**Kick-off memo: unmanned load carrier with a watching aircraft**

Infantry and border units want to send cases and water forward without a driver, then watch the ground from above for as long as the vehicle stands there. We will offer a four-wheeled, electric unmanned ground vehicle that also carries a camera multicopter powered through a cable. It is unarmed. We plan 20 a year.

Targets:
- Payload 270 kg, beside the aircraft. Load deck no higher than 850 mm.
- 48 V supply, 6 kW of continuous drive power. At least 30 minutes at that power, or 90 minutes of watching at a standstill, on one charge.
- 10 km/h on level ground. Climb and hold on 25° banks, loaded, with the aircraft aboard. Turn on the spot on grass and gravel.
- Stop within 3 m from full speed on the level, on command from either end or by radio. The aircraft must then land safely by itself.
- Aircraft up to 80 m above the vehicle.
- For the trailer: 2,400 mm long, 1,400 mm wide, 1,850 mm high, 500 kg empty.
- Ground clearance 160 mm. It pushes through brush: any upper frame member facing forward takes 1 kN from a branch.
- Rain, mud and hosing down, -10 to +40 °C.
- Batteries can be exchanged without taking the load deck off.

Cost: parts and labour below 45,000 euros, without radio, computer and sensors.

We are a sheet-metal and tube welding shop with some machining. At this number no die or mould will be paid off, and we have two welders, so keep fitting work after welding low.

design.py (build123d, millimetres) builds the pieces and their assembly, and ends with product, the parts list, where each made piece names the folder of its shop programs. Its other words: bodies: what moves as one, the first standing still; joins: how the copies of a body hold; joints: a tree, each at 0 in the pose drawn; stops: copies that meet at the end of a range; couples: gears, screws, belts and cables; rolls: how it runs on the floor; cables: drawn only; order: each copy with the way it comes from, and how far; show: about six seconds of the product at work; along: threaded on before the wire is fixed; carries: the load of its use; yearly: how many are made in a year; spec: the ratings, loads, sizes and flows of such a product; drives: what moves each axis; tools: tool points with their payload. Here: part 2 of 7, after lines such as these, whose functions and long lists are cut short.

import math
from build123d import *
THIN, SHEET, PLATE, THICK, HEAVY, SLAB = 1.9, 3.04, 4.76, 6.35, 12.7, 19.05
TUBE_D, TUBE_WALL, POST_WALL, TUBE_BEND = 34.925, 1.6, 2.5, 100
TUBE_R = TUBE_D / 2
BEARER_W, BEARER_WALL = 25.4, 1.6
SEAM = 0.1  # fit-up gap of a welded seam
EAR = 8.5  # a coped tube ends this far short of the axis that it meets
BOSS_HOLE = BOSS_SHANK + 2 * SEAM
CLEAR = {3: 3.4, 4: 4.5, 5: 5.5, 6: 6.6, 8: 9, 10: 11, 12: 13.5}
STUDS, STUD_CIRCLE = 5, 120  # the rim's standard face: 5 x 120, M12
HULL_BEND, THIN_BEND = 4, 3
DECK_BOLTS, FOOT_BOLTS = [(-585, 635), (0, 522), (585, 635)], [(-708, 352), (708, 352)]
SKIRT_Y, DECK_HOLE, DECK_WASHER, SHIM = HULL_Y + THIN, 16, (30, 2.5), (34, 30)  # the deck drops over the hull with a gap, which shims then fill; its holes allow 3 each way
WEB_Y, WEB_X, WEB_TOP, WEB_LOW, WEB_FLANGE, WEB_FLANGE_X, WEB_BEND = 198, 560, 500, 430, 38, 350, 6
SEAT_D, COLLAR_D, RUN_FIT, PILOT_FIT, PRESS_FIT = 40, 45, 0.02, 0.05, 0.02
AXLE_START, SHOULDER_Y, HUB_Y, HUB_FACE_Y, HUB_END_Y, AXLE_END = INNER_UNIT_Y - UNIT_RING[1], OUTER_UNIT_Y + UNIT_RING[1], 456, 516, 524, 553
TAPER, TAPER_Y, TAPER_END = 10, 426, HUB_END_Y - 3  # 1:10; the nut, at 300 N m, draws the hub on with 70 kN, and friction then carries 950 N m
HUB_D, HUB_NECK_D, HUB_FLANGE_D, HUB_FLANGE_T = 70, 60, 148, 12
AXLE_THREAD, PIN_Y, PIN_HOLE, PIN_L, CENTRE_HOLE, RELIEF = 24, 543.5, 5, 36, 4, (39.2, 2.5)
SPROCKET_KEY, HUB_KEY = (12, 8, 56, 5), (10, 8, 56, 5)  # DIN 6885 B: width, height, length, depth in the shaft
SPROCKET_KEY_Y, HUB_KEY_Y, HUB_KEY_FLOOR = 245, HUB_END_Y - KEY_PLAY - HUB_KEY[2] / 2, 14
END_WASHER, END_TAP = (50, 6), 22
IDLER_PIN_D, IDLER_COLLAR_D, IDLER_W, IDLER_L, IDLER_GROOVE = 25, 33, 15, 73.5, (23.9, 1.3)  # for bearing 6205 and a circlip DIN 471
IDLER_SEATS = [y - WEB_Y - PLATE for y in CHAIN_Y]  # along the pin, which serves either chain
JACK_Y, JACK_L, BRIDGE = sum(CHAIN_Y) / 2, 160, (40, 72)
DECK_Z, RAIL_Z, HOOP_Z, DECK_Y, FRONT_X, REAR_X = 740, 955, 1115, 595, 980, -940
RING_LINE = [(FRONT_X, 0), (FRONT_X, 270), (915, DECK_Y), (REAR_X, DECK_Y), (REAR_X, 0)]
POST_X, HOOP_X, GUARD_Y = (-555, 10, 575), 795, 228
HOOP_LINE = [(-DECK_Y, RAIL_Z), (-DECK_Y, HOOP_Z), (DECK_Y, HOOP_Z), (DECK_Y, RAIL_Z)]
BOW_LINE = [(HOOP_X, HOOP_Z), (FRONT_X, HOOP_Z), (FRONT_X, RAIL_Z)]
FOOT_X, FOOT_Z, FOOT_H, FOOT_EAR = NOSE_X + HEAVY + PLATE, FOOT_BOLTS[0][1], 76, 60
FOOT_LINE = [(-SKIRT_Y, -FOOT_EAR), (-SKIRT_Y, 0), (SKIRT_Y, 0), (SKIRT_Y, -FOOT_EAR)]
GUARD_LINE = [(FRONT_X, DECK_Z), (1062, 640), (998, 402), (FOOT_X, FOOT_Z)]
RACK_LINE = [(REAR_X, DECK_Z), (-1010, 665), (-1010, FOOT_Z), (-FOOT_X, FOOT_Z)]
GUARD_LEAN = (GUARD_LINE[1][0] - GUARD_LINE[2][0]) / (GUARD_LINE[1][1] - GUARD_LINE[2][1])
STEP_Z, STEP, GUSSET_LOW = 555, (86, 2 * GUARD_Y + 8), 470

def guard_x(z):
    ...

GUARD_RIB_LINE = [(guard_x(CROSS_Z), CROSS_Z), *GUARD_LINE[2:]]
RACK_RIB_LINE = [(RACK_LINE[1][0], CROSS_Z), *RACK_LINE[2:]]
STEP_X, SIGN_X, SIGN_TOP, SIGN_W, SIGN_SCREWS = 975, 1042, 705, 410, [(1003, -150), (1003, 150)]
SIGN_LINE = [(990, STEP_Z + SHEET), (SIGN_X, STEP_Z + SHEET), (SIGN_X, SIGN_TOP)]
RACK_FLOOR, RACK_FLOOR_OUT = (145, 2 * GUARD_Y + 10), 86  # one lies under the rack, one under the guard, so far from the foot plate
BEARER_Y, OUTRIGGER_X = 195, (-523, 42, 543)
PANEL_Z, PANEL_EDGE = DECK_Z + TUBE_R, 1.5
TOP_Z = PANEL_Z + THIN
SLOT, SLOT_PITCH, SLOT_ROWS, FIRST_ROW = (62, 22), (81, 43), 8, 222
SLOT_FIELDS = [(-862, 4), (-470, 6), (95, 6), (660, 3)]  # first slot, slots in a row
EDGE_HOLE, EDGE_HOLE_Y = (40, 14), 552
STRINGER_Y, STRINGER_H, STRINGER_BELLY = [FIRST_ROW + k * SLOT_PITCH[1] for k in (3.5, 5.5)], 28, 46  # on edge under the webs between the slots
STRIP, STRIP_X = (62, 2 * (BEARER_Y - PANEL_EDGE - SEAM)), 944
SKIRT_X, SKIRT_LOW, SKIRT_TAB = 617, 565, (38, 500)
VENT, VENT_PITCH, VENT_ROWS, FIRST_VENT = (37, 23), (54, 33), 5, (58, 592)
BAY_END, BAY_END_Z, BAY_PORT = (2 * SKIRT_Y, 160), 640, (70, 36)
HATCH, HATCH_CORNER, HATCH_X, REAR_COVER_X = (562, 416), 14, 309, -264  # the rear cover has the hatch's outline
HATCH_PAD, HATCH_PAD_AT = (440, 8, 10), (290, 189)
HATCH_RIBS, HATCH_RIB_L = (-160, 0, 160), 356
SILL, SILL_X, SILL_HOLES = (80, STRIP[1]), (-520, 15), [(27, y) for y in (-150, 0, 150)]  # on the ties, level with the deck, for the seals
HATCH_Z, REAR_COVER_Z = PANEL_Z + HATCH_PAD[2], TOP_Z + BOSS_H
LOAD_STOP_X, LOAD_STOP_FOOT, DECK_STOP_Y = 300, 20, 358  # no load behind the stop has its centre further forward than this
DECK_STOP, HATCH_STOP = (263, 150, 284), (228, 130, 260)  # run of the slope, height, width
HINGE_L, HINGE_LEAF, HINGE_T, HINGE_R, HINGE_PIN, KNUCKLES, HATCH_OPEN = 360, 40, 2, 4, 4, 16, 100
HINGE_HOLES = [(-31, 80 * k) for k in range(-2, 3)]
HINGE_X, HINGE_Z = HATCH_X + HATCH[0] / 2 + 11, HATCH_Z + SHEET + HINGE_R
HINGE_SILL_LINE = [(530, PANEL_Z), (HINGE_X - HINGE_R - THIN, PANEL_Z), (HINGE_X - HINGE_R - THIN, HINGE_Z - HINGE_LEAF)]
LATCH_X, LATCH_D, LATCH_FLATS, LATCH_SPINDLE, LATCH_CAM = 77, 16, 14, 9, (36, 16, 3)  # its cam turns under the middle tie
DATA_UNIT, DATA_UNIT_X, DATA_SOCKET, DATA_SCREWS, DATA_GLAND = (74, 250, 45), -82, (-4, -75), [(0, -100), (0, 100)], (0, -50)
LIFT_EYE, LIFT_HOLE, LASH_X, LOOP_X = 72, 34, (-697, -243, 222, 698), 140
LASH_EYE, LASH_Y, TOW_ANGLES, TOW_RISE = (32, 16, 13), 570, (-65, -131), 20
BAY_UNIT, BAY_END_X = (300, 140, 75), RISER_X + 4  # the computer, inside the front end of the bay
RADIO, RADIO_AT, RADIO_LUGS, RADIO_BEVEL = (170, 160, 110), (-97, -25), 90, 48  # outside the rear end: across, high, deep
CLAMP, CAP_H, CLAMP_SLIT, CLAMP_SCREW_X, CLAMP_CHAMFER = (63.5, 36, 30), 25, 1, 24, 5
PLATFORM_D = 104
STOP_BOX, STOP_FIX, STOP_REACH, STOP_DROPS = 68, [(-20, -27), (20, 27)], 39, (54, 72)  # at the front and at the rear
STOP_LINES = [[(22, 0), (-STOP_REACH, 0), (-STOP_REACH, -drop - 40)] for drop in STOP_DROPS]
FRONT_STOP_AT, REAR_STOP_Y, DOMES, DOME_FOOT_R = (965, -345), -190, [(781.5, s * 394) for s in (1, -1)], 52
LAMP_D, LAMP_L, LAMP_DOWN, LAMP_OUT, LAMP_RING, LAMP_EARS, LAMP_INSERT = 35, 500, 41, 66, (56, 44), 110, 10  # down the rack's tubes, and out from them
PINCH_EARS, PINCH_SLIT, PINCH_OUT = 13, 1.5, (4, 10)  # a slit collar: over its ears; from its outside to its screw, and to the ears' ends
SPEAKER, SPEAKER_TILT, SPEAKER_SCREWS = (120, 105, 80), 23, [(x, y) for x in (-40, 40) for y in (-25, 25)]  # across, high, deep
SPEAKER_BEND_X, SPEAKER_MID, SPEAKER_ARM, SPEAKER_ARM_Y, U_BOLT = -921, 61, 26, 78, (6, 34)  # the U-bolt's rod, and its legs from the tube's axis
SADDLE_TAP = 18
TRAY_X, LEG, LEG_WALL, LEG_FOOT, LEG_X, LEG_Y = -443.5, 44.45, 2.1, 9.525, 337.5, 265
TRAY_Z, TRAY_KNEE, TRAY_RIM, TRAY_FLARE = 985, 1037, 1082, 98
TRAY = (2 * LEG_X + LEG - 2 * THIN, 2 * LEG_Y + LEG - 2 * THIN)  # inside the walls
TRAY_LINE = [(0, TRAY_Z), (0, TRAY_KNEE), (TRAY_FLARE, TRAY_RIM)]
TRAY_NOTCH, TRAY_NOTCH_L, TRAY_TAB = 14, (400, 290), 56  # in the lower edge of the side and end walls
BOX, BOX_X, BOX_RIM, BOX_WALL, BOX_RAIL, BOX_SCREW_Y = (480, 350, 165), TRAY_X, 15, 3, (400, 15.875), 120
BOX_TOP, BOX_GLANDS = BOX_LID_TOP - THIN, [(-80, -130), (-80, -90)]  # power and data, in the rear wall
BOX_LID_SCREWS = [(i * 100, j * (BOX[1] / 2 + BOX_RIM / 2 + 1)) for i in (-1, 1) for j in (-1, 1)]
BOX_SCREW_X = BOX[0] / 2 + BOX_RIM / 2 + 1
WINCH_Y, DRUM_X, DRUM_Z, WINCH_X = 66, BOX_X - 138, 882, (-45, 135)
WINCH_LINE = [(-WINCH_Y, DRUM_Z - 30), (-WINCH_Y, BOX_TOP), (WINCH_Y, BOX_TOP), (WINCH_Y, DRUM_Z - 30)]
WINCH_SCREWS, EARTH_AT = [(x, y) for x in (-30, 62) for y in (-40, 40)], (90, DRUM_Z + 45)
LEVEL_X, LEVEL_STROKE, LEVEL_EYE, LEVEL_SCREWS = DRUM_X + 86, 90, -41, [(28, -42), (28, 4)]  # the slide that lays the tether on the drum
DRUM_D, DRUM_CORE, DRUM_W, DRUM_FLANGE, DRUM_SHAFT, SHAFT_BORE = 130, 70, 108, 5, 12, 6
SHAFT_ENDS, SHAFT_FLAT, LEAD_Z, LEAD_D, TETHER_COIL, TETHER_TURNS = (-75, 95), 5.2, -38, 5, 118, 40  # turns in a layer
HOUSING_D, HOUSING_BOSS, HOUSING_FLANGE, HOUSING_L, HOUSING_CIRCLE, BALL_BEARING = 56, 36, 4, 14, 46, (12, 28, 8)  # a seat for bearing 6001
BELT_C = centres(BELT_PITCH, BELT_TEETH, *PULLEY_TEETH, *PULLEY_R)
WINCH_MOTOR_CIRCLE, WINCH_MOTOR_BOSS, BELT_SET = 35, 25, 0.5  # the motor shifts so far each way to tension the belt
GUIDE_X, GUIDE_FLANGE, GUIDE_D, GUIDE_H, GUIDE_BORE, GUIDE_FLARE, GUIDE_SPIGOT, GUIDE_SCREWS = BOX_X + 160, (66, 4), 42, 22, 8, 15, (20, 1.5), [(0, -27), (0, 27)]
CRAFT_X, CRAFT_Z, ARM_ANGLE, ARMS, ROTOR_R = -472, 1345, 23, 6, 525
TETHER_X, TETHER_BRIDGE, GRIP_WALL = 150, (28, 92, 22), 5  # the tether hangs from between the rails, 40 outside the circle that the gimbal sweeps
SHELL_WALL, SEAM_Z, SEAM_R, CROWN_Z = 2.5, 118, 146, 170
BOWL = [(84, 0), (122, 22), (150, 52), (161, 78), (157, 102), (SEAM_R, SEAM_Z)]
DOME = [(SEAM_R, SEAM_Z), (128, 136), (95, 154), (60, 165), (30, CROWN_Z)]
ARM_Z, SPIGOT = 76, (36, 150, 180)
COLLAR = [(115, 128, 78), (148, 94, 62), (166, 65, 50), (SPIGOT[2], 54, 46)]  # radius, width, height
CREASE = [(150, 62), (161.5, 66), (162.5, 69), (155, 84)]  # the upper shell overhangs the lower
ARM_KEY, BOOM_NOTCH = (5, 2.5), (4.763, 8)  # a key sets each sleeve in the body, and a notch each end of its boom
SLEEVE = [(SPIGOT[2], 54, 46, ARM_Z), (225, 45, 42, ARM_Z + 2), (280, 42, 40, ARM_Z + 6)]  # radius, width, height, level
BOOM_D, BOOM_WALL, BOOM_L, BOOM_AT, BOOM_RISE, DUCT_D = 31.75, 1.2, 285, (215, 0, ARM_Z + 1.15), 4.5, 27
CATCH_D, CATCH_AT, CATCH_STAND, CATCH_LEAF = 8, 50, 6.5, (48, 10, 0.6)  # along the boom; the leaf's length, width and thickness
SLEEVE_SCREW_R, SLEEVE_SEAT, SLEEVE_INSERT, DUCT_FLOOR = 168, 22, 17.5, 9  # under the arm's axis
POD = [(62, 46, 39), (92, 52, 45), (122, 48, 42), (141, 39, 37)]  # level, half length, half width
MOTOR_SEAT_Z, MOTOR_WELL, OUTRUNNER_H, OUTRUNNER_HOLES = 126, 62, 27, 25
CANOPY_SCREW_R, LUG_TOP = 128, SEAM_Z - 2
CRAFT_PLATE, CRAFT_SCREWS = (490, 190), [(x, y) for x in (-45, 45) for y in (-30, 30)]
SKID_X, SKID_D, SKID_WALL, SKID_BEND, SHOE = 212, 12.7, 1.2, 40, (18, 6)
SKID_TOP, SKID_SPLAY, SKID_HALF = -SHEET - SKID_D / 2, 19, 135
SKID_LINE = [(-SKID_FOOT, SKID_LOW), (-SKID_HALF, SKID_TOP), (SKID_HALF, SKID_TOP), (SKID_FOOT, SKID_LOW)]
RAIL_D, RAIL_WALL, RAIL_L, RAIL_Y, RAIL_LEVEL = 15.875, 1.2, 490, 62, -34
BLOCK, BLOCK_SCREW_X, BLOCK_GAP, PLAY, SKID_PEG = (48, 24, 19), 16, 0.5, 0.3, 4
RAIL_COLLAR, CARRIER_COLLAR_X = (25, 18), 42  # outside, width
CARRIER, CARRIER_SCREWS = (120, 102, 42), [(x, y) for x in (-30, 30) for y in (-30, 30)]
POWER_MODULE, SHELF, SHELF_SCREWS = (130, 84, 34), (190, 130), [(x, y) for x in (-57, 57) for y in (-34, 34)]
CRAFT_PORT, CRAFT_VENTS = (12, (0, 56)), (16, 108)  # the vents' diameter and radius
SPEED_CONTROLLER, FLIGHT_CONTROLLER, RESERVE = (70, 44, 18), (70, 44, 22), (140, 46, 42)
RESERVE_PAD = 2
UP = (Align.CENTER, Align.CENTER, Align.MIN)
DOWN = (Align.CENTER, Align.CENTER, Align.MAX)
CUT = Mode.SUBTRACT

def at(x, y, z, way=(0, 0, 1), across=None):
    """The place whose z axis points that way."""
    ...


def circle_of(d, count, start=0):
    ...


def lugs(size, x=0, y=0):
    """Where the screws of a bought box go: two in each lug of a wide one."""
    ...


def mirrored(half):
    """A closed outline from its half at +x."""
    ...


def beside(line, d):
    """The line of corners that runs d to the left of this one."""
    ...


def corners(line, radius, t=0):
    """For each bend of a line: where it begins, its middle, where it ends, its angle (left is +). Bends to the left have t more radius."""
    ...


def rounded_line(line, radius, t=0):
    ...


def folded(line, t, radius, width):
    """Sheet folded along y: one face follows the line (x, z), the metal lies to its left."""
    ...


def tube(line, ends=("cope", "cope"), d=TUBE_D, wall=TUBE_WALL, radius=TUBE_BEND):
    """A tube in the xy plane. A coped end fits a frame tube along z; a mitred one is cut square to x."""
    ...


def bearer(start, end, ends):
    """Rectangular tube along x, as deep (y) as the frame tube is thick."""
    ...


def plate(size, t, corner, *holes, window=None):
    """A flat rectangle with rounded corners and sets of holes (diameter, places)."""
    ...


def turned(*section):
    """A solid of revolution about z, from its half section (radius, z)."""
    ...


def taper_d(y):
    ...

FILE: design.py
def make_axle():  # z is the distance from the hull's middle plane
    seat, thread = (SEAT_D - RUN_FIT) / 2, AXLE_THREAD / 2
    with BuildPart() as axle:
        add(turned((0, AXLE_START), (seat - 1, AXLE_START), (seat, AXLE_START + 2.5), (seat, SHOULDER_Y - RELIEF[1]), (RELIEF[0] / 2, SHOULDER_Y - RELIEF[1]), (RELIEF[0] / 2, SHOULDER_Y),
                   (COLLAR_D / 2, SHOULDER_Y), (COLLAR_D / 2, TAPER_Y), (taper_d(TAPER_END - 1) / 2, TAPER_END - 1), (taper_d(TAPER_END - 1) / 2 - 1, TAPER_END),
                   (thread, TAPER_END), (thread, AXLE_END - 1.5), (thread - 1.5, AXLE_END), (CENTRE_HOLE * math.tan(math.radians(30)), AXLE_END), (0, AXLE_END - CENTRE_HOLE)))
        with Locations((0, 0, AXLE_START)):
            Cylinder(10 / 2, END_TAP, align=UP, mode=CUT)
            Cylinder(8.5 / 2, END_TAP + 5, align=UP, mode=CUT)
        key_end, key_start = SPROCKET_KEY_Y + (SPROCKET_KEY[2] + SPROCKET_KEY[0]) / 2, HUB_KEY_Y - (HUB_KEY[2] + HUB_KEY[0]) / 2
        with BuildSketch(Plane.YZ.offset(SEAT_D / 2 - SPROCKET_KEY[3])):  # open at the inner end, where the key slides in
            with Locations((0, AXLE_START)):
                SlotOverall(2 * (key_end - AXLE_START), SPROCKET_KEY[0], rotation=90)
        with BuildSketch(Plane.YZ.offset(HUB_KEY_FLOOR)):
            with Locations((0, HUB_END_Y)):
                SlotOverall(2 * (HUB_END_Y - key_start), HUB_KEY[0], rotation=90)
        extrude(amount=SPROCKET_KEY[1], mode=CUT)
        with Locations(at(0, 0, PIN_Y, (1, 0, 0))):
            Cylinder(PIN_HOLE / 2, 2 * AXLE_THREAD, mode=CUT)
    return axle.part


STUD_PLACES, HUB_KEYWAY = circle_of(STUD_CIRCLE, STUDS, 180 / STUDS), HUB_KEY_FLOOR + HUB_KEY[1] + 0.3


def make_hub():
    bore, neck, boss, rim, back = taper_d(HUB_Y + 1) / 2, HUB_NECK_D / 2, HUB_D / 2, HUB_FLANGE_D / 2, HUB_FACE_Y - HUB_FLANGE_T
    with BuildPart() as hub:
        add(turned((bore + 1, HUB_Y), (neck - 1, HUB_Y), (neck, HUB_Y + 1), (neck, back - 3), (neck + 3, back), (rim, back), (rim, HUB_FACE_Y - 1), (rim - 1, HUB_FACE_Y), (boss, HUB_FACE_Y), (boss, HUB_END_Y - 1), (boss - 1, HUB_END_Y), (taper_d(HUB_END_Y) / 2, HUB_END_Y), (bore, HUB_Y + 1)))
        with BuildSketch(Plane.XY.offset(HUB_Y)):
            Rectangle(HUB_KEYWAY, HUB_KEY[0], align=(Align.MIN, Align.CENTER))
            with Locations(*STUD_PLACES):
                Circle(12 / 2)
        extrude(amount=HUB_END_Y - HUB_Y, mode=CUT)
    return hub.part


def make_end_washer():
    r, t = END_WASHER[0] / 2, END_WASHER[1]
    return turned((CLEAR[10] / 2, 0), (r, 0), (r, t - 1), (r - 1, t), (CLEAR[10] / 2, t))


IDLER_COLLAR, JACK_AT = (IDLER_SEATS[0] + IDLER_W / 2, IDLER_SEATS[1] - IDLER_W / 2), JACK_Y - WEB_Y - PLATE
IDLER_GROOVES = (IDLER_COLLAR[0] - IDLER_W - IDLER_GROOVE[1], IDLER_COLLAR[1] + IDLER_W)  # where they begin


def make_idler_pin():
    r, collar = (IDLER_PIN_D - RUN_FIT) / 2, IDLER_COLLAR_D / 2
    with BuildPart() as pin:
        add(turned((10 / 2, 0), (r - 0.5, 0), (r, 0.5), (r, IDLER_COLLAR[0]), (collar, IDLER_COLLAR[0]), (collar, IDLER_COLLAR[1]), (r, IDLER_COLLAR[1]), (r, IDLER_L - 0.5), (r - 0.5, IDLER_L),
                   (0, IDLER_L), (0, END_TAP + 5), (8.5 / 2, END_TAP + 5), (8.5 / 2, END_TAP), (10 / 2, END_TAP)))
        for z in IDLER_GROOVES:
            add(ring(IDLER_GROOVE[0], IDLER_COLLAR_D, IDLER_GROOVE[1], z), mode=CUT)
        with Locations(at(0, 0, JACK_AT, (1, 0, 0))):
            Cylinder(10 / 2, 2 * IDLER_COLLAR_D, mode=CUT)
    return pin.part


# ======== deck
POST_LINE = [(0, 0), (RAIL_Z - DECK_Z, 0)]
CROSS_LINE = [(-GUARD_Y, 0), (GUARD_Y, 0)]
INNER_BEARER_Y, OUTER_BEARER_Y = BEARER_Y - BEARER_W / 2, BEARER_Y + BEARER_W / 2


def make_ring_half():  # two make the deck's edge, two the rail
    return tube(RING_LINE, ("square", "square"))


def make_post():
    return tube(POST_LINE, wall=POST_WALL)


def make_hoop():
    return tube(HOOP_LINE)


def make_bow():
    return tube(BOW_LINE)


def make_guard_tube():
    return tube(GUARD_LINE, ("cope", "mitre"))


def make_guard_rib():
    return tube(GUARD_RIB_LINE, ("cope", "mitre"))


def make_rack_tube():
    return tube(RACK_LINE, ("cope", "square"))


def make_rack_rib():
    return tube(RACK_RIB_LINE, ("cope", "square"))


def make_cross_tube():
    return tube(CROSS_LINE)


def make_bearer():
    return bearer(REAR_X, FRONT_X, ("cope", "cope"))


def make_outrigger():
    return bearer(OUTER_BEARER_Y, DECK_Y, ("square", "cope"))


def make_tie():
    return bearer(-INNER_BEARER_Y, INNER_BEARER_Y, ("square", "square"))


def make_foot_plate():  # x across the vehicle; its ears lie along the hull's sides
    with BuildPart() as foot:
        add(folded(FOOT_LINE, PLATE, WEB_BEND, FOOT_H))
        with Locations(at(0, 0, FOOT_BOLTS[1][0] - FOOT_X + PLATE, (1, 0, 0))):
            Cylinder(DECK_HOLE / 2, 3 * SKIRT_Y, mode=CUT)
        with Locations(*[(y, 0) for y in (-GUARD_Y, 0, GUARD_Y)]):  # vents of the tubes
            Cylinder(6 / 2, PLATE, align=UP, mode=CUT)
    return foot.part


def make_deck_shim():  # its slot hangs on the screw
    with BuildPart() as shim:
        with BuildSketch():
            RectangleRounded(*SHIM, 4)
            with Locations((-SHIM[0] / 2, 0)):
                SlotCenterToCenter(SHIM[0], CLEAR[10], mode=CUT)
        extrude(amount=THIN)
    return shim.part


def stringer(y):
    """A flat bar on edge from the rear of the deck's ring to its front, which dips under each outrigger."""
    (x0, y0), (x1, y1) = RING_LINE[1:3]
    slant, low = (x0 - x1) / (y1 - y0), PANEL_Z - STRINGER_H
    front = x0 - (y - y0) * slant - THIN / 2 * slant - TUBE_R * (math.hypot(1, slant) - 1)
    dips = [(x + run, PANEL_Z - depth) for x in OUTRIGGER_X for run, depth in ((-80, STRINGER_H), (-25, STRINGER_BELLY), (25, STRINGER_BELLY), (80, STRINGER_H))]
    with BuildPart() as bar:
        with BuildSketch():
            Polygon((REAR_X + EAR, low), *dips, (front - EAR, low), (front - EAR, PANEL_Z), (REAR_X + EAR, PANEL_Z), align=None)
            with Locations((REAR_X, DECK_Z), (front, DECK_Z)):
                Circle(TUBE_R + SEAM, mode=CUT)
            with Locations(*[(x, PANEL_Z) for x in OUTRIGGER_X]):
                Rectangle(BEARER_W + 2 * SEAM, 2 * (TUBE_D + SEAM), mode=CUT)
        extrude(amount=THIN)
    return bar.part


def make_inner_stringer():
    return stringer(STRINGER_Y[0])


def make_outer_stringer():
    return stringer(STRINGER_Y[1])


LEGS = [(TRAY_X + i * LEG_X, j * LEG_Y) for i in (-1, 1) for j in (-1, 1)]


def make_deck_panel():
    inner = BEARER_Y - PANEL_EDGE
    edge = beside([(FRONT_X, inner), *RING_LINE[1:-1], (REAR_X, inner)], PANEL_EDGE)
    legs = [p for p in LEGS if p[1] > 0]
    slots = [(x + i * SLOT_PITCH[0], FIRST_ROW + j * SLOT_PITCH[1]) for x, count in SLOT_FIELDS for i in range(count) for j in range(SLOT_ROWS)]
    with BuildPart() as panel:
        with BuildSketch():
            add(Face(Wire([*rounded_line(edge, TUBE_BEND - PANEL_EDGE), Edge.make_line(edge[-1], edge[0])])))
            with Locations(*[(x, DECK_Y) for x in (*POST_X, HOOP_X)], (FRONT_X, GUARD_Y), (REAR_X, GUARD_Y)):
                Circle(TUBE_R + 3, mode=CUT)
            with Locations(*[p for p in slots if all(math.dist(p, leg) > 20 for leg in legs)]):
                SlotOverall(*SLOT, mode=CUT)
            with Locations(*[(SLOT_FIELDS[3][0] + 3 * SLOT_PITCH[0] - 8, FIRST_ROW + j * SLOT_PITCH[1]) for j in range(6)]):
                SlotOverall(SLOT[0] - 16, SLOT[1], mode=CUT)
            with Locations(*[(x, EDGE_HOLE_Y) for x, y in slots if y == FIRST_ROW and abs(x) < HOOP_X and all(abs(x - eye_x) > EDGE_HOLE[0] for eye_x in LASH_X)]):
                Polygon((-EDGE_HOLE[0] / 2, EDGE_HOLE[1]), (0, 0), (EDGE_HOLE[0] / 2, EDGE_HOLE[1]), align=None, mode=CUT)
            with Locations(*legs, DOMES[0]):
                Circle(CLEAR[8] / 2, mode=CUT)
        extrude(amount=THIN)
    return panel.part


def make_front_strip():
    with BuildPart() as strip:
        with BuildSketch():
            RectangleRounded(*STRIP, 2)
            Circle(CLEAR[8] / 2, mode=CUT)
            with Locations(*[(-4, s * y) for s in (-1, 1) for y in (75, 140)]):
                SlotOverall(44, 26, rotation=90, mode=CUT)
        extrude(amount=THIN)
    return strip.part


def make_skirt():
    tab_x, tab_z = SKIRT_TAB[0] / 2, SKIRT_TAB[1]
    rows = [FIRST_VENT[1] + j * VENT_PITCH[1] for j in range(VENT_ROWS)]
    with BuildPart() as skirt:
        with BuildSketch():
            Polygon(*mirrored([(tab_x, tab_z), (tab_x, SKIRT_LOW), (SKIRT_X, SKIRT_LOW), (SKIRT_X, PANEL_Z)]), align=None)
            with Locations(*[(x, PANEL_Z) for x in OUTRIGGER_X]):
                Rectangle(BEARER_W + 2 * SEAM, 2 * (TUBE_D + SEAM), mode=CUT)
            for s in (-1, 1):
                vents = [(s * (FIRST_VENT[0] + (i + j % 2 / 2) * VENT_PITCH[0]), z) for j, z in enumerate(rows) for i in range(10 - j % 2)]
                with Locations(*[(x, z) for x, z in vents if z < 700 or all(abs(x - o) > 36 for o in OUTRIGGER_X)]):
                    SlotOverall(*VENT, rotation=45 * s, mode=CUT)
            with Locations((0, 608), (0, 666)):
                SlotOverall(34, 22, rotation=90, mode=CUT)
            with Locations(*[(s * 26, z) for s in (-1, 1) for z in (577, 637)]):
                Circle(7 / 2, mode=CUT)
            with Locations(*DECK_BOLTS):
                Circle(DECK_HOLE / 2, mode=CUT)
        extrude(amount=THIN)
    return skirt.part


BAY_SCREWS, RADIO_SCREWS = lugs(BAY_UNIT), lugs((RADIO[0], RADIO_LUGS), *RADIO_AT)
BAY_PORT_Y = 222


def make_bay_end():  # one plate serves both ends
    with BuildPart() as end:
        add(plate(BAY_END, THIN, 2, (CLEAR[4], BAY_SCREWS + RADIO_SCREWS)))
        with BuildSketch():
            with Locations((-BAY_PORT_Y, 0), (BAY_PORT_Y, 0)):
                SlotOverall(*BAY_PORT, rotation=90)
        extrude(amount=THIN, mode=CUT)
    return end.part


def make_step():
    return plate(STEP, SHEET, 4, (CLEAR[4], [(x - STEP_X, y) for x, y in SIGN_SCREWS]))


def make_gusset():
    edge = (TUBE_R + SEAM) * math.hypot(1, GUARD_LEAN)
    with BuildPart() as gusset:
        with BuildSketch():
            Polygon((STEP_X - STEP[0] / 2, STEP_Z), (guard_x(GUSSET_LOW) - edge - 14, GUSSET_LOW), (guard_x(GUSSET_LOW) - edge, GUSSET_LOW), (guard_x(STEP_Z) - edge, STEP_Z), align=None)
        extrude(amount=SHEET)
    return gusset.part


def make_name_plate():
    with BuildPart() as sign:
        add(folded(SIGN_LINE, THIN, THIN_BEND, SIGN_W))
        with Locations(*[(x, y, SIGN_LINE[0][1]) for x, y in SIGN_SCREWS]):
            Cylinder(CLEAR[4] / 2, THIN, align=UP, mode=CUT)
    return sign.part


def make_rack_floor():
    return plate(RACK_FLOOR, THIN, 5, (18, [(x, s * y) for x in (-45, 0, 45) for y in (45, 180) for s in (-1, 1)]))


def make_lifting_eye():  # for the empty vehicle, on four slings
    with BuildPart() as eye:
        with BuildSketch() as flat:
            Rectangle(LIFT_EYE, LIFT_EYE, align=(Align.MIN, Align.MIN))
            fillet(flat.vertices().group_by(Axis.X)[-1].sort_by(Axis.Y)[-1], 32)
            chamfer(flat.vertices().group_by(Axis.X)[0].sort_by(Axis.Y)[0], 6)
            with Locations((LIFT_EYE / 2, LIFT_EYE / 2)):
                Circle(LIFT_HOLE / 2, mode=CUT)
        extrude(amount=HEAVY)
    return eye.part


def eye(d, hole, rise):
    """A ring with a flat foot on y = 0."""
    with BuildPart() as ring:
        with BuildSketch():
            with Locations((0, rise)):
                Circle(d / 2)
            Rectangle(d, d, align=(Align.CENTER, Align.MAX), mode=CUT)
            with Locations((0, rise)):
                Circle(hole / 2, mode=CUT)
        extrude(amount=THICK)
    return ring.part


def make_lashing_eye():
    return eye(*LASH_EYE)


def make_tube_eye():  # its foot is hollowed to sit across a tube
    with BuildPart() as ring:
        with BuildSketch():
            with Locations((0, LASH_EYE[2])):
                Circle(LASH_EYE[0] / 2)
                Circle(LASH_EYE[1] / 2, mode=CUT)
            with Locations((0, -TUBE_R)):
                Circle(TUBE_R + SEAM, mode=CUT)
        extrude(amount=THICK)
    return ring.part


def make_tow_eye():
    return eye(48, 26, TOW_RISE)


def make_rail_loop():
    return eye(62, 44, 4)


REAR_COVER_SCREWS = [(sill + s * x, y) for s, sill in zip((1, -1), SILL_X) for x, y in SILL_HOLES]


def make_sill():
    return plate(SILL, THIN, 1, (BOSS_HOLE, SILL_HOLES))


def make_hinge_sill():  # its flange hangs between the bearers, and takes the hinge
    (rear, _), (front, _), _ = HINGE_SILL_LINE
    with BuildPart() as sill:
        add(folded(HINGE_SILL_LINE, THIN, THIN_BEND, HINGE_L))
        with Locations((rear, 0, PANEL_Z)):
            Box(front - rear - 2 * THIN_BEND, SILL[1], THIN, align=(Align.MIN, Align.CENTER, Align.MIN))
        with Locations(*[at(front, y, HINGE_Z + drop, (1, 0, 0)) for drop, y in HINGE_HOLES]):
            Cylinder(CLEAR[4] / 2, THIN, align=UP, mode=CUT)
    return sill.part


def make_hatch():
    with BuildPart() as hatch:
        add(plate(HATCH, SHEET, HATCH_CORNER, (CLEAR[4], [(HINGE_X - HATCH_X + x, y) for x, y in HINGE_HOLES])))
        with BuildSketch():
            with Locations((LATCH_X - HATCH_X, 0)):
                Circle(LATCH_D / 2 + 0.15)
                Rectangle(2 * LATCH_D, LATCH_FLATS + 0.3, mode=Mode.INTERSECT)
        extrude(amount=SHEET, mode=CUT)
    return hatch.part


def make_rear_cover():
    unit = DATA_UNIT_X - REAR_COVER_X
    return plate(HATCH, SHEET, HATCH_CORNER, (CLEAR[5], [(x - REAR_COVER_X, y) for x, y in REAR_COVER_SCREWS]), (CLEAR[4], [(unit + x, y) for x, y in DATA_SCREWS]), (18, [(unit + DATA_GLAND[0], DATA_GLAND[1])]))


def make_hatch_rib():
    return bearer(-HATCH_RIB_L / 2, HATCH_RIB_L / 2, ("square", "square"))


def load_stop(z, run, height, width):
    """A ridge across the deck: upright toward the load, and too steep ahead for a case to stand on it."""
    x = LOAD_STOP_X + THIN
    return folded([(x, z), (x, z + height), (x + run, z), (x + run + LOAD_STOP_FOOT, z)], THIN, THIN_BEND, width)


def make_deck_stop():
    return load_stop(TOP_Z, *DECK_STOP)


def make_hatch_stop():  # it swings up with the hatch
    return load_stop(HATCH_Z + SHEET, *HATCH_STOP)


def make_hatch_pad():  # solid rubber inside the seal: it passes the hatch's load to the bearer below
    return plate(HATCH_PAD, HATCH_PAD[2], 2)


# ======== clamps: the tube runs along y
CLAMP_SCREWS = [(-CLAMP_SCREW_X, 0), (CLAMP_SCREW_X, 0)]


def clamp_outline(height):
    half = CLAMP[0] / 2
    return mirrored([(half, CLAMP_SLIT), (half, height - CLAMP_CHAMFER / 2), (half - CLAMP_CHAMFER / 2, height)])


def clamp_half(height, *holes, platform=0):
    """Half of a split clamp, with holes (diameter, places, from z, to z)."""
    with BuildPart() as half:
        with BuildSketch(Plane.XZ):
            Polygon(*clamp_outline(height), align=None)
            Circle(TUBE_R, mode=CUT)
        extrude(amount=CLAMP[1] / 2, both=True)
        if platform:
            with Locations((0, 0, height - 4)):
                Cylinder(platform / 2, 14, align=UP)
        for d, places, low, high in holes:
            with Locations(*[(x, y, low) for x, y in places]):
                Cylinder(d / 2, high - low, align=UP, mode=CUT)
    return half.part


def make_clamp_saddle():
    return clamp_half(CLAMP[2], (5, CLAMP_SCREWS, 0, SADDLE_TAP), (4.2, CLAMP_SCREWS, 0, CLAMP[2]), (8, [(0, 0)], 0, CLAMP[2]))


def make_clamp_cap():
    return clamp_half(CAP_H, (CLEAR[5], CLAMP_SCREWS, 0, CAP_H))


def make_white_cap():
    return clamp_half(CAP_H, (CLEAR[5], CLAMP_SCREWS, 0, CAP_H))


def make_white_saddle():
    return clamp_half(CLAMP[2], (CLEAR[5], CLAMP_SCREWS, 0, CLAMP[2]))


def make_sensor_platform():
    return clamp_half(CLAMP[2], (CLEAR[5], CLAMP_SCREWS, 0, CLAMP[2] + 10), platform=PLATFORM_D)


def pinch_collar(body, bore, d, width, *places):
    """Adds slit collars to a body. The bore of each runs along x, and its ears point to -z."""
    screw, end = (d / 2 + out for out in PINCH_OUT)
    with BuildPart() as part:
        add(body)
        with Locations(*places):
            Cylinder(d / 2, width, rotation=(0, 90, 0))
            Box(min(width, 16), PINCH_EARS, end, align=DOWN)
            Cylinder(bore / 2, 2 * width, rotation=(0, 90, 0), mode=CUT)
            Box(width, PINCH_SLIT, end, align=DOWN, mode=CUT)
            with Locations((0, 0, -screw)):
                Cylinder(CLEAR[4] / 2, PINCH_EARS, rotation=(90, 0, 0), mode=CUT)
    return part.part


def pinch_seat(d, side):
    """Where a collar's screw or nut bears."""
    return at(0, side * PINCH_EARS / 2, -d / 2 - PINCH_OUT[0], (0, side, 0))


LAMP_COLLAR = Pos(0, 0, LAMP_OUT) * Rot(LAMP_EARS, 0, 0)


def make_lamp_bracket():  # a saddle, and a collar across it
    with BuildPart() as body:
        add(clamp_half(CLAMP[2], (6, CLAMP_SCREWS, 0, SADDLE_TAP)))
        with BuildSketch(Plane.YZ):
            Polygon(*mirrored([(CLAMP[1] / 2, SADDLE_TAP + 2), (LAMP_RING[0] / 2 - 1, LAMP_OUT - 6)]), align=None)
        extrude(amount=LAMP_RING[1] / 2, both=True)
    return pinch_collar(body.part, LAMP_D, *LAMP_RING, LAMP_COLLAR)


U_BOLT_LEGS = [(s * (TUBE_R + U_BOLT[0] / 2), 0) for s in (-1, 1)]
SPEAKER_UP = Vector(0, 1).rotate(Axis.Z, -SPEAKER_TILT)
SPEAKER_TOP, SPEAKER_AT = (Vector(SPEAKER_BEND_X, STEP_Z) + SPEAKER_UP * run for run in (SPEAKER_MID + 38, SPEAKER_MID))
SPEAKER_LINE = [(RACK_RIB_LINE[0][0] - 31, STEP_Z), (SPEAKER_BEND_X, STEP_Z), (SPEAKER_TOP.X, SPEAKER_TOP.Y)]
SPEAKER_BACK = at(SPEAKER_AT.X, 0, SPEAKER_AT.Y, (-SPEAKER_UP.Y, 0, SPEAKER_UP.X), (0, -1, 0))  # on the bracket's front face
U_BOLTS = [(RACK_RIB_LINE[0][0], s * SPEAKER_ARM_Y) for s in (1, -1)]


def make_loudspeaker_bracket():  # its two arms lie on the rack's cross tube
    with BuildPart() as bracket:
        add(folded(SPEAKER_LINE, SHEET, HULL_BEND, 2 * SPEAKER_ARM_Y + SPEAKER_ARM))
        with BuildSketch(Plane.XY.offset(STEP_Z)):
            with Locations((SPEAKER_LINE[0][0], 0)):
                RectangleRounded(2 * (SPEAKER_BEND_X - 20 - SPEAKER_LINE[0][0]), 2 * SPEAKER_ARM_Y - SPEAKER_ARM, 15)
            with Locations(*U_BOLTS), Locations(*U_BOLT_LEGS):
                Circle(CLEAR[6] / 2)
        with BuildSketch(Plane(SPEAKER_BACK)):
            with Locations(*SPEAKER_SCREWS):
                Circle(CLEAR[5] / 2)
        extrude(amount=SHEET, mode=CUT)
    return bracket.part


STOP_TAPS = [[(-STOP_REACH, s * u, v - drop) for u, v in STOP_FIX] for s, drop in zip((1, -1), STOP_DROPS)]


def stop_bracket(k):
    with BuildPart() as bracket:
        add(folded(STOP_LINES[k], PLATE, WEB_BEND, STOP_BOX))
        Cylinder(CLEAR[8] / 2, PLATE, align=DOWN, mode=CUT)
        with Locations(*[at(*p, (1, 0, 0)) for p in STOP_TAPS[k]]):
            Cylinder(4 / 2, PLATE, align=UP, mode=CUT)
    return bracket.part


def make_front_stop_bracket():  # it hangs under its clamp, with the button inside the bend
    return stop_bracket(0)


def make_rear_stop_bracket():  # it lies over its clamp, with the button outside the bend
    return stop_bracket(1)


# ======== landing tray
FLARE = math.atan2(TRAY_RIM - TRAY_KNEE, TRAY_FLARE)
TRAY_WALL_LINE = TRAY_LINE[::-1]


def tray_side(length, notch, tab=0):
    """A wall with its sloping flap; the flaps' upper faces meet at the corners."""
    start = corners(TRAY_WALL_LINE, THIN_BEND, THIN)[0][0]
    run, half = (Vector(TRAY_LINE[2]) - start).length, length / 2
    with BuildPart() as side:
        add(folded(TRAY_WALL_LINE, THIN, THIN_BEND, length))
        with BuildSketch(Plane((start.X, 0, start.Y), x_dir=(math.cos(FLARE), 0, math.sin(FLARE)), z_dir=(-math.sin(FLARE), 0, math.cos(FLARE)))):
            Polygon((0, -half), (run, -half - TRAY_FLARE), (run, half + TRAY_FLARE), (0, half), align=None)
        extrude(amount=-THIN)
        with BuildSketch(Plane.YZ):
            Polygon(*mirrored([(notch / 2 + TRAY_NOTCH, TRAY_Z), (notch / 2, TRAY_Z + TRAY_NOTCH)]), align=None)
            if tab:
                with Locations((0, TRAY_Z)):
                    Rectangle(tab, 2 * TRAY_NOTCH, mode=CUT)
        extrude(amount=2 * THIN, both=True, mode=CUT)
    return side.part


def make_tray_side():
    return tray_side(TRAY[0], TRAY_NOTCH_L[0], TRAY_TAB)


def make_tray_end():
    return tray_side(TRAY[1], TRAY_NOTCH_L[1])


def make_tray_floor():
    return plate((TRAY[0] - 2 * SEAM, TRAY[1] - 2 * SEAM), SHEET, 1, (GUIDE_D + 4, [(GUIDE_X - TRAY_X, 0)]), (12, [(i * 280, j * 210) for i in (-1, 1) for j in (-1, 1)]))


LEG_L = TRAY_Z - TOP_Z - LEG_FOOT


def make_tray_leg():
    with BuildPart() as leg:
        with BuildSketch():
            RectangleRounded(LEG, LEG, 2 * LEG_WALL)
            RectangleRounded(LEG - 2 * LEG_WALL, LEG - 2 * LEG_WALL, LEG_WALL, mode=CUT)
        extrude(amount=LEG_L)
    return leg.part


def make_leg_foot():
    return plate((LEG, LEG), LEG_FOOT, 2 * LEG_WALL, (8, [(0, 0)]))


RAIL_TAPS = [(-BOX_SCREW_Y, 0), (BOX_SCREW_Y, 0)]


def make_box_rail():
    with BuildPart() as rail:
        Box(BOX_RAIL[0], BOX_RAIL[1], BOX_RAIL[1], align=UP)
        with Locations(*RAIL_TAPS):
            Cylinder(6 / 2, BOX_RAIL[1], align=UP, mode=CUT)
    return rail.part


BOX_SCREWS = [(i * BOX_SCREW_X, j * BOX_SCREW_Y) for i in (1, -1) for j in (1, -1)]


def make_box_lid():  # the winch and the sheave hang from it
    screws = [(x0 - BOX_X + x, y) for x0, places in ((DRUM_X, WINCH_SCREWS), (GUIDE_X, GUIDE_SCREWS)) for x, y in places]
    return plate((BOX[0] + 2 * BOX_RIM, BOX[1] + 2 * BOX_RIM), THIN, 20, (CLEAR[6], BOX_SCREWS), (CLEAR[4], BOX_LID_SCREWS + screws), (GUIDE_SPIGOT[0] + 0.3, [(GUIDE_X - BOX_X, 0)]))


def make_guide_ring():  # a bell mouth, which stands proud of the tray's floor so that no water runs in
    bore, spigot, low, flange, r = GUIDE_BORE / 2, GUIDE_SPIGOT[0] / 2, -GUIDE_SPIGOT[1], GUIDE_FLANGE[0] / 2, GUIDE_D / 2
    lip, throat = (bore + GUIDE_FLARE, GUIDE_H), (bore, GUIDE_H - GUIDE_FLARE)
    with BuildPart() as guide:
        with BuildSketch(Plane.XZ):
            with BuildLine():
                Polyline(throat, (bore, low + 1), (bore + 1, low), (spigot - 0.5, low), (spigot, low + 0.5), (spigot, 0), (flange, 0), (flange, GUIDE_FLANGE[1]), (r, GUIDE_FLANGE[1]), (r, GUIDE_H - 1), (r - 1, GUIDE_H), lip)
                TangentArc(lip, throat, tangent=(-1, 0))
            make_face()
        revolve(axis=Axis.Z)
        with Locations(*GUIDE_SCREWS):
            Cylinder(CLEAR[4] / 2, GUIDE_FLANGE[1], align=UP, mode=CUT)
    return guide.part


HOUSING_HOLES, WINCH_MOTOR_HOLES = circle_of(HOUSING_CIRCLE, 3, 90), circle_of(WINCH_MOTOR_CIRCLE, 4, 45)
WINCH_MID = sum(WINCH_X) / 2
FRAME_TAPS = [(-y, x0 + x - DRUM_X - WINCH_MID) for x0, places in ((DRUM_X, WINCH_SCREWS), (LEVEL_X, LEVEL_SCREWS)) for x, y in places]

def make_winch_frame():  # x across the vehicle, y along it
    with BuildPart() as frame:
        add(folded(WINCH_LINE[::-1], PLATE, WEB_BEND, WINCH_X[1] - WINCH_X[0]))
        with BuildSketch(Plane.YZ):
            with Locations((-WINCH_MID, DRUM_Z)):
                Circle(HOUSING_BOSS / 2 + 0.15)
                with Locations(*HOUSING_HOLES):
                    Circle(4 / 2)
        extrude(amount=WINCH_Y, both=True, mode=CUT)
        with BuildSketch(Plane.YZ):
            with Locations((BELT_C - WINCH_MID, DRUM_Z)):
                Circle(WINCH_MOTOR_BOSS / 2 + BELT_SET)
                Rectangle(WINCH_X[1], 10, align=(Align.MIN, Align.CENTER))  # the motor's shaft slides in here
                with Locations(*WINCH_MOTOR_HOLES):
                    Circle(4 / 2 + BELT_SET)
        extrude(amount=-WINCH_Y, mode=CUT)
        with Locations(at(WINCH_Y, EARTH_AT[0] - WINCH_MID, EARTH_AT[1], (1, 0, 0))):
            Cylinder(4 / 2, PLATE, align=DOWN, mode=CUT)
        with BuildSketch(Plane.XY.offset(BOX_TOP)):
            with Locations(*FRAME_TAPS):
                Circle(4 / 2)
        extrude(amount=-PLATE, mode=CUT)
    return frame.part


def make_drum():
    half, r, core, bore = DRUM_W / 2, DRUM_D / 2, DRUM_CORE / 2, DRUM_SHAFT / 2
    with BuildPart() as drum:
        add(turned((bore, -half), (r, -half), (r, DRUM_FLANGE - half), (core, DRUM_FLANGE - half), (core, half - DRUM_FLANGE), (r, half - DRUM_FLANGE), (r, half), (bore, half)))
        for d, z in ((8, 0), (LEAD_D, LEAD_Z)):  # for the set screw, and for the tether's inner end
            with Locations(at(0, 0, z, (1, 0, 0))):
                Cylinder(d / 2, core, align=UP, mode=CUT)
    return drum.part


CLIP_PLAY, CLIP_GROOVE = 0.3, (11.5, 1.1)  # DIN 471; the play takes up the scatter of the frame's bends
CLIP_Y = WINCH_Y + HOUSING_FLANGE + CLIP_PLAY
SHAFT_FLATS, FLAT_L = (0, SHAFT_ENDS[1] - 3), 12.7  # for the set screws of drum and pulley


def make_drum_shaft():
    r, low, high = (DRUM_SHAFT - RUN_FIT) / 2, *SHAFT_ENDS
    with BuildPart() as shaft:
        add(turned((SHAFT_BORE / 2, low), (r - 0.5, low), (r, low + 0.5), (r, high - 0.5), (r - 0.5, high), (0, high), (0, LEAD_Z + 5), (SHAFT_BORE / 2, LEAD_Z + 5)))
        with Locations(*[(0, 0, s * (CLIP_Y + CLIP_GROOVE[1] / 2)) for s in (-1, 1)]):
            add(turned(*[(x, s * CLIP_GROOVE[1] / 2) for x, s in ((CLIP_GROOVE[0] / 2, -1), (r + 1, -1), (r + 1, 1), (CLIP_GROOVE[0] / 2, 1))]), mode=CUT)
        with Locations(at(0, 0, LEAD_Z, (1, 0, 0))):
            Cylinder(LEAD_D / 2, DRUM_SHAFT, align=UP, mode=CUT)
        with Locations(*[(SHAFT_FLAT + 1, 0, z) for z in SHAFT_FLATS]):
            Box(2, DRUM_SHAFT, FLAT_L, mode=CUT)
    return shaft.part


def make_bearing_housing():
    seat, boss, r, top, low = (BALL_BEARING[1] - PRESS_FIT) / 2, HOUSING_BOSS / 2, HOUSING_D / 2, HOUSING_FLANGE, HOUSING_FLANGE - HOUSING_L
    with BuildPart() as housing:
        add(turned((seat - 2, low), (boss - 0.5, low), (boss, low + 0.5), (boss, 0), (r, 0), (r, top), (seat + 0.5, top), (seat, top - 0.5), (seat, top - BALL_BEARING[2]), (seat - 2, top - BALL_BEARING[2])))
        with Locations(*HOUSING_HOLES):
            Cylinder(CLEAR[4] / 2, top, align=UP, mode=CUT)
    return housing.part


# ======== aircraft
def oval(r, width, height, z):
    return Plane((r, 0, z), x_dir=(0, 1, 0), z_dir=(1, 0, 0)) * Ellipse(width / 2, height / 2, mode=Mode.PRIVATE).face()


def lofted(faces):
    return Solid.make_loft([f.outer_wire() for f in faces])


def lens(profile, inset=0, floor=0, roof=0):
    """A smooth solid of revolution through (radius, z); with inset, the room inside it."""
    points = [(r - inset, z) for r, z in profile]
    points[0], points[-1] = (points[0][0], points[0][1] + floor), (points[-1][0], points[-1][1] + roof)
    with BuildPart() as part:
        with BuildSketch(Plane.XZ):
            with BuildLine():
                Spline(*points)
                Polyline(points[-1], (0, points[-1][1]), (0, points[0][1]), points[0])
            make_face()
        revolve(axis=Axis.Z)
    return part.part


CANOPY_SCREWS = circle_of(2 * CANOPY_SCREW_R, 3, 30)


def make_craft_body():
    collar = lofted([oval(r, w, h, ARM_Z) for r, w, h in COLLAR])
    with BuildPart() as body:
        add(lens(BOWL))
        add(turned(*CREASE))
        with PolarLocations(0, ARMS):
            add(collar)
        add(lens(BOWL, 1.6 * SHELL_WALL, SHELL_WALL + 1.5, 1), mode=CUT)
        for k in range(3):  # lugs for the canopy's screws
            with Locations(Rot(0, 0, 30 + 120 * k) * Pos((CANOPY_SCREW_R - 6 + SEAM_R) / 2, 0, LUG_TOP)):
                Box(SEAM_R - CANOPY_SCREW_R + 6, 12, 12, align=DOWN)
        with Locations(*[(x, y, LUG_TOP) for x, y in CANOPY_SCREWS]):
            Cylinder(2.3 / 2, 12, align=DOWN, mode=CUT)
        with Locations(*[Rot(0, 0, 360 * k / ARMS) * at(SPIGOT[1] - 20, 0, ARM_Z, (1, 0, 0)) for k in range(ARMS)]):
            Cylinder((SPIGOT[0] + PLAY) / 2, SPIGOT[2], align=UP, mode=CUT)
            with Locations((SPIGOT[0] / 2, 0)):
                Box(2 * ARM_KEY[1] + PLAY, ARM_KEY[0] + PLAY, SPIGOT[2], align=UP, mode=CUT)
        with Locations((0, 0, ARM_Z - SLEEVE_SEAT)), PolarLocations(SLEEVE_SCREW_R, ARMS):  # a screw holds each sleeve from below
            Cylinder(CLEAR[4] / 2, SLEEVE_SEAT, align=UP, mode=CUT)
            Cylinder(4.5, 12, align=DOWN, mode=CUT)
        for d, places in ((CLEAR[4], CRAFT_SCREWS), (CRAFT_PORT[0] + 6, [CRAFT_PORT[1]])):
            with Locations(Rot(0, 0, -ARM_ANGLE)), Locations(*places):
                Cylinder(d / 2, 6, align=UP, mode=CUT)
        with PolarLocations(CRAFT_VENTS[1], ARMS, 30):  # air for the power module, which leaves by the arms
            Cylinder(CRAFT_VENTS[0] / 2, 30, align=UP, mode=CUT)
    return body.part


def make_canopy():
    with BuildPart() as canopy:
        add(lens(DOME))
        add(lens([(r, z - SHELL_WALL * (z > SEAM_Z)) for r, z in DOME], 1.6 * SHELL_WALL, -1), mode=CUT)
        with Locations(*[(x, y, LUG_TOP) for x, y in CANOPY_SCREWS]):
            Cylinder(5.5, 16, align=UP)
            Cylinder(3.2 / 2, 30, align=UP, mode=CUT)
            with Locations((0, 0, 3)):
                Cylinder(3.5, 30, align=UP, mode=CUT)
        with Locations((0, 0, CROWN_Z)):
            Cylinder(3, 10, mode=CUT)
    return canopy.part


ALONG_BOOM = Pos(BOOM_AT) * Rot(0, 90 - BOOM_RISE, 0)
CATCH = at(0, 0, CATCH_AT, (-1, 0, 0), (0, 0, -1))  # in the boom, with z up through its hole


def boom_key(align):
    """It stands on the floor of a socket, and fills the boom's notch."""
    with BuildPart() as key:
        with Locations((0, (DUCT_D + BOOM_D) / 4 + 0.5)):
            Box(BOOM_NOTCH[0] - PLAY, (BOOM_D - DUCT_D) / 2 + 0.5, BOOM_NOTCH[1] - 3, align=align)
    return key.part


def make_arm_sleeve():
    skin, key = lofted([oval(*row) for row in SLEEVE]), boom_key(UP)
    with BuildPart() as sleeve:
        with Locations(at(SPIGOT[1], 0, ARM_Z, (1, 0, 0))):
            Cylinder(SPIGOT[0] / 2, SPIGOT[2] - SPIGOT[1], align=UP)
            with Locations((SPIGOT[0] / 2, 0)):
                Box(2 * ARM_KEY[1], ARM_KEY[0], SPIGOT[2] - SPIGOT[1], align=UP)
        add(skin)
        with BuildSketch(Plane(at(SPIGOT[1], 0, ARM_Z, (1, 0, 0)))):  # the duct's flat floor carries the connector
            Circle(DUCT_D / 2)
            with Locations((0, -DUCT_FLOOR)):
                Rectangle(DUCT_D, DUCT_D, align=(Align.CENTER, Align.MAX), mode=CUT)
        extrude(amount=BOOM_AT[0] - SPIGOT[1] + 3, mode=CUT)
        with Locations((SLEEVE_SCREW_R, 0, ARM_Z)):
            Cylinder(5 / 2, SPIGOT[0], align=DOWN, mode=CUT)
        with Locations(ALONG_BOOM * Pos(0, 0, -PLAY) * CATCH):  # the catch bears on the outer side of its hole
            Cylinder(CATCH_D / 2 + PLAY, BOOM_D, align=UP, mode=CUT)
        with Locations(ALONG_BOOM * Pos(0, 0, -PLAY)):
            Cylinder((BOOM_D + PLAY) / 2, BOOM_L, align=UP, mode=CUT)
            add(key)
    return sleeve.part


def make_boom():
    with BuildPart() as boom:
        with BuildSketch():
            Circle(BOOM_D / 2)
            Circle(BOOM_D / 2 - BOOM_WALL, mode=CUT)
        extrude(amount=BOOM_L)
        with BuildSketch(Plane.XZ):
            with Locations((0, 0), (0, BOOM_L)):
                SlotOverall(2 * BOOM_NOTCH[1], BOOM_NOTCH[0], rotation=90)
        extrude(amount=-BOOM_D, mode=CUT)
        with Locations(CATCH):
            Cylinder((CATCH_D + PLAY) / 2, BOOM_D, align=UP, mode=CUT)
    return boom.part


def make_motor_pod():
    def skin(inset, rows):
        return lofted([Plane((ROTOR_R, 0, z)) * Ellipse(a - inset, b - inset, mode=Mode.PRIVATE).face() for z, a, b in rows])
    shell, room = skin(0, POD), skin(SHELL_WALL + 1, [(POD[0][0] - 1, *POD[0][1:]), *POD[1:3]])
    key = boom_key(DOWN)
    with BuildPart() as pod:
        add(shell)
        with Locations(ALONG_BOOM * Pos(0, 0, BOOM_L - 12)):  # its neck blends into the boom
            Cone(BOOM_D / 2 + 1.5, BOOM_D / 2 + 9, 30, align=DOWN)
        add(room, mode=CUT)
        with Locations(ALONG_BOOM * Pos(0, 0, BOOM_L)):  # socket for the boom
            with Locations((0, 0, SHELL_WALL)):
                Cylinder(BOOM_D / 2 + SHELL_WALL, 34, align=DOWN)
            Cylinder((BOOM_D + PLAY) / 2, BOOM_L, align=DOWN, mode=CUT)
            Cylinder(DUCT_D / 2, SHELL_WALL, align=UP, mode=CUT)
            add(key)
        with Locations(Pos(ROTOR_R, 0, POD[0][0] + 12) * Rot(0, -10, 0)):  # the underside rises outward
            Box(160, 120, 40, align=DOWN, mode=CUT)
        with Locations((ROTOR_R, 0, MOTOR_SEAT_Z)):
            Cylinder(MOTOR_WELL / 2, 30, align=UP, mode=CUT)
            for d, places in ((12, [(0, 0)]), (CLEAR[3], circle_of(OUTRUNNER_HOLES, 4)), (9, circle_of(48, 4, 45))):
                with Locations(*places):
                    Cylinder(d / 2, 6, align=DOWN, mode=CUT)
    return pod.part


BLOCKS = [(i * SKID_X, j * RAIL_Y) for i in (-1, 1) for j in (-1, 1)]
BLOCK_SCREWS = [(x + s * BLOCK_SCREW_X, y) for x, y in BLOCKS for s in (-1, 1)]


def make_craft_plate():
    with BuildPart() as part:
        with BuildSketch():
            RectangleRounded(*CRAFT_PLATE, 20)
            with Locations((-142, 0), (142, 0)):
                RectangleRounded(90, 130, 25, mode=CUT)
            for d, places in ((CLEAR[4], CRAFT_SCREWS + BLOCK_SCREWS), (CRAFT_PORT[0], [CRAFT_PORT[1]])):
                with Locations(*places):
                    Circle(d / 2, mode=CUT)
        extrude(amount=SHEET)
    return part.part


SKID_HOLES = [(s * RAIL_Y, SKID_TOP - SKID_D / 2, 0) for s in (-1, 1)]


def make_skid():
    with BuildPart() as skid:
        add(tube(SKID_LINE, ("square", "square"), SKID_D, SKID_WALL, SKID_BEND))
        with Locations(*[at(*place, (0, 1, 0)) for place in SKID_HOLES]):
            Cylinder((SKID_PEG + PLAY) / 2, SKID_D / 2, align=UP, mode=CUT)
    return skid.part


def make_craft_rail():
    return tube([(-RAIL_L / 2, 0), (RAIL_L / 2, 0)], ("square", "square"), RAIL_D, RAIL_WALL)


def make_skid_block():  # its two screws squeeze the leg against the plate, a peg keeps the leg upright, and a collar pinches the rail
    with BuildPart() as block:
        with Locations((0, 0, -SHEET - BLOCK_GAP)):
            Box(*BLOCK, align=DOWN)
            fillet(block.edges().filter_by(Axis.Z), 5)
            Box(RAIL_COLLAR[1], RAIL_COLLAR[1], BLOCK[2] + 6, align=DOWN)
        with BuildSketch(Plane.XZ):
            with Locations((0, SKID_TOP + 5)):
                SlotCenterToCenter(10, SKID_D, rotation=90)
        extrude(amount=BLOCK[1], both=True, mode=CUT)
        with Locations((0, 0, SKID_TOP - SKID_D / 2)):
            Cylinder(SKID_PEG / 2, 6)
        with Locations((-BLOCK_SCREW_X, 0, -SHEET), (BLOCK_SCREW_X, 0, -SHEET)):
            Cylinder(5 / 2, 12, align=DOWN, mode=CUT)
    return pinch_collar(block.part, RAIL_D, *RAIL_COLLAR, Pos(0, 0, RAIL_LEVEL))


CARRIER_LOW = -SHEET - 4.5 - CARRIER[2]
BRIDGE_COLLARS = [Pos(0, s * RAIL_Y, 0) * Rot(0, 0, 90 - 90 * s) * Rot(90, 0, 0) for s in (1, -1)]  # their ears point outward
CARRIER_COLLARS = [Pos(s * CARRIER_COLLAR_X, 0, RAIL_LEVEL) * collar for s in (1, -1) for collar in BRIDGE_COLLARS]


def make_camera_carrier():  # with its four collars eased, it slides along the rails
    with BuildPart() as carrier:
        with BuildSketch(Plane.XY.offset(CARRIER_LOW)):
            RectangleRounded(*CARRIER[:2], 8)
        extrude(amount=CARRIER[2])
        with BuildSketch(Plane.XY.offset(CARRIER_LOW + 4)):
            RectangleRounded(CARRIER[0] - 8, CARRIER[1] - 8, 4)
        extrude(amount=CARRIER[2], mode=CUT)
        with Locations(*CARRIER_COLLARS):
            Box(RAIL_COLLAR[1], RAIL_COLLAR[1], RAIL_Y - CARRIER[1] / 2 + 2, align=UP)
        with Locations((0, CARRIER[1] / 2, RAIL_LEVEL + 6)):  # the leads' way to the bush
            Box(28, 12, CARRIER[2], align=UP, mode=CUT)
        with Locations(at(0, 0, RAIL_LEVEL, (1, 0, 0))):  # the tether comes in at the front; the switch sits at the rear
            Cylinder(8.4 / 2, CARRIER[0], mode=CUT)
        for d, places in ((CLEAR[3], CARRIER_SCREWS), (12, [(0, 0)])):
            with Locations(*[(x, y, CARRIER_LOW) for x, y in places]):
                Cylinder(d / 2, 4, align=UP, mode=CUT)
    return pinch_collar(carrier.part, RAIL_D, *RAIL_COLLAR, *CARRIER_COLLARS)


def make_tether_bridge():
    with BuildPart() as bridge:
        Box(*TETHER_BRIDGE)
        chamfer(bridge.edges().filter_by(Axis.Z), 4)
        Box(RAIL_COLLAR[1], 2 * RAIL_Y, TETHER_BRIDGE[2])
        Cylinder(8.4 / 2, TETHER_BRIDGE[2], mode=CUT)
        with Locations((0, 0, GRIP_WALL - TETHER_BRIDGE[2] / 2)):
            Cylinder(10.5, TETHER_BRIDGE[2], align=UP, mode=CUT)
    return pinch_collar(bridge.part, RAIL_D, *RAIL_COLLAR, *BRIDGE_COLLARS)


def make_reserve_pad():
    return plate(RESERVE, RESERVE_PAD, 4)


def make_shelf():
    return plate(SHELF, THIN, 40, (CLEAR[3], SHELF_SCREWS))


# ======== bought: fasteners
def shank(d, length):
    return [(0, -length), (d / 2 - 0.1 * d, -length), (d / 2, 0.1 * d - length), (d / 2, 0)]


def hexagon_key(flats, depth):
    with BuildPart() as key:
        with BuildSketch():
            RegularPolygon(flats / 2, 6, major_radius=False)
        extrude(amount=-depth)
    return key.part


def socket_head(body, top, key):
    with BuildPart() as screw:
        add(body)
        with Locations((0, 0, top)):
            add(hexagon_key(key, 0.6 * key), mode=CUT)
    return screw.part
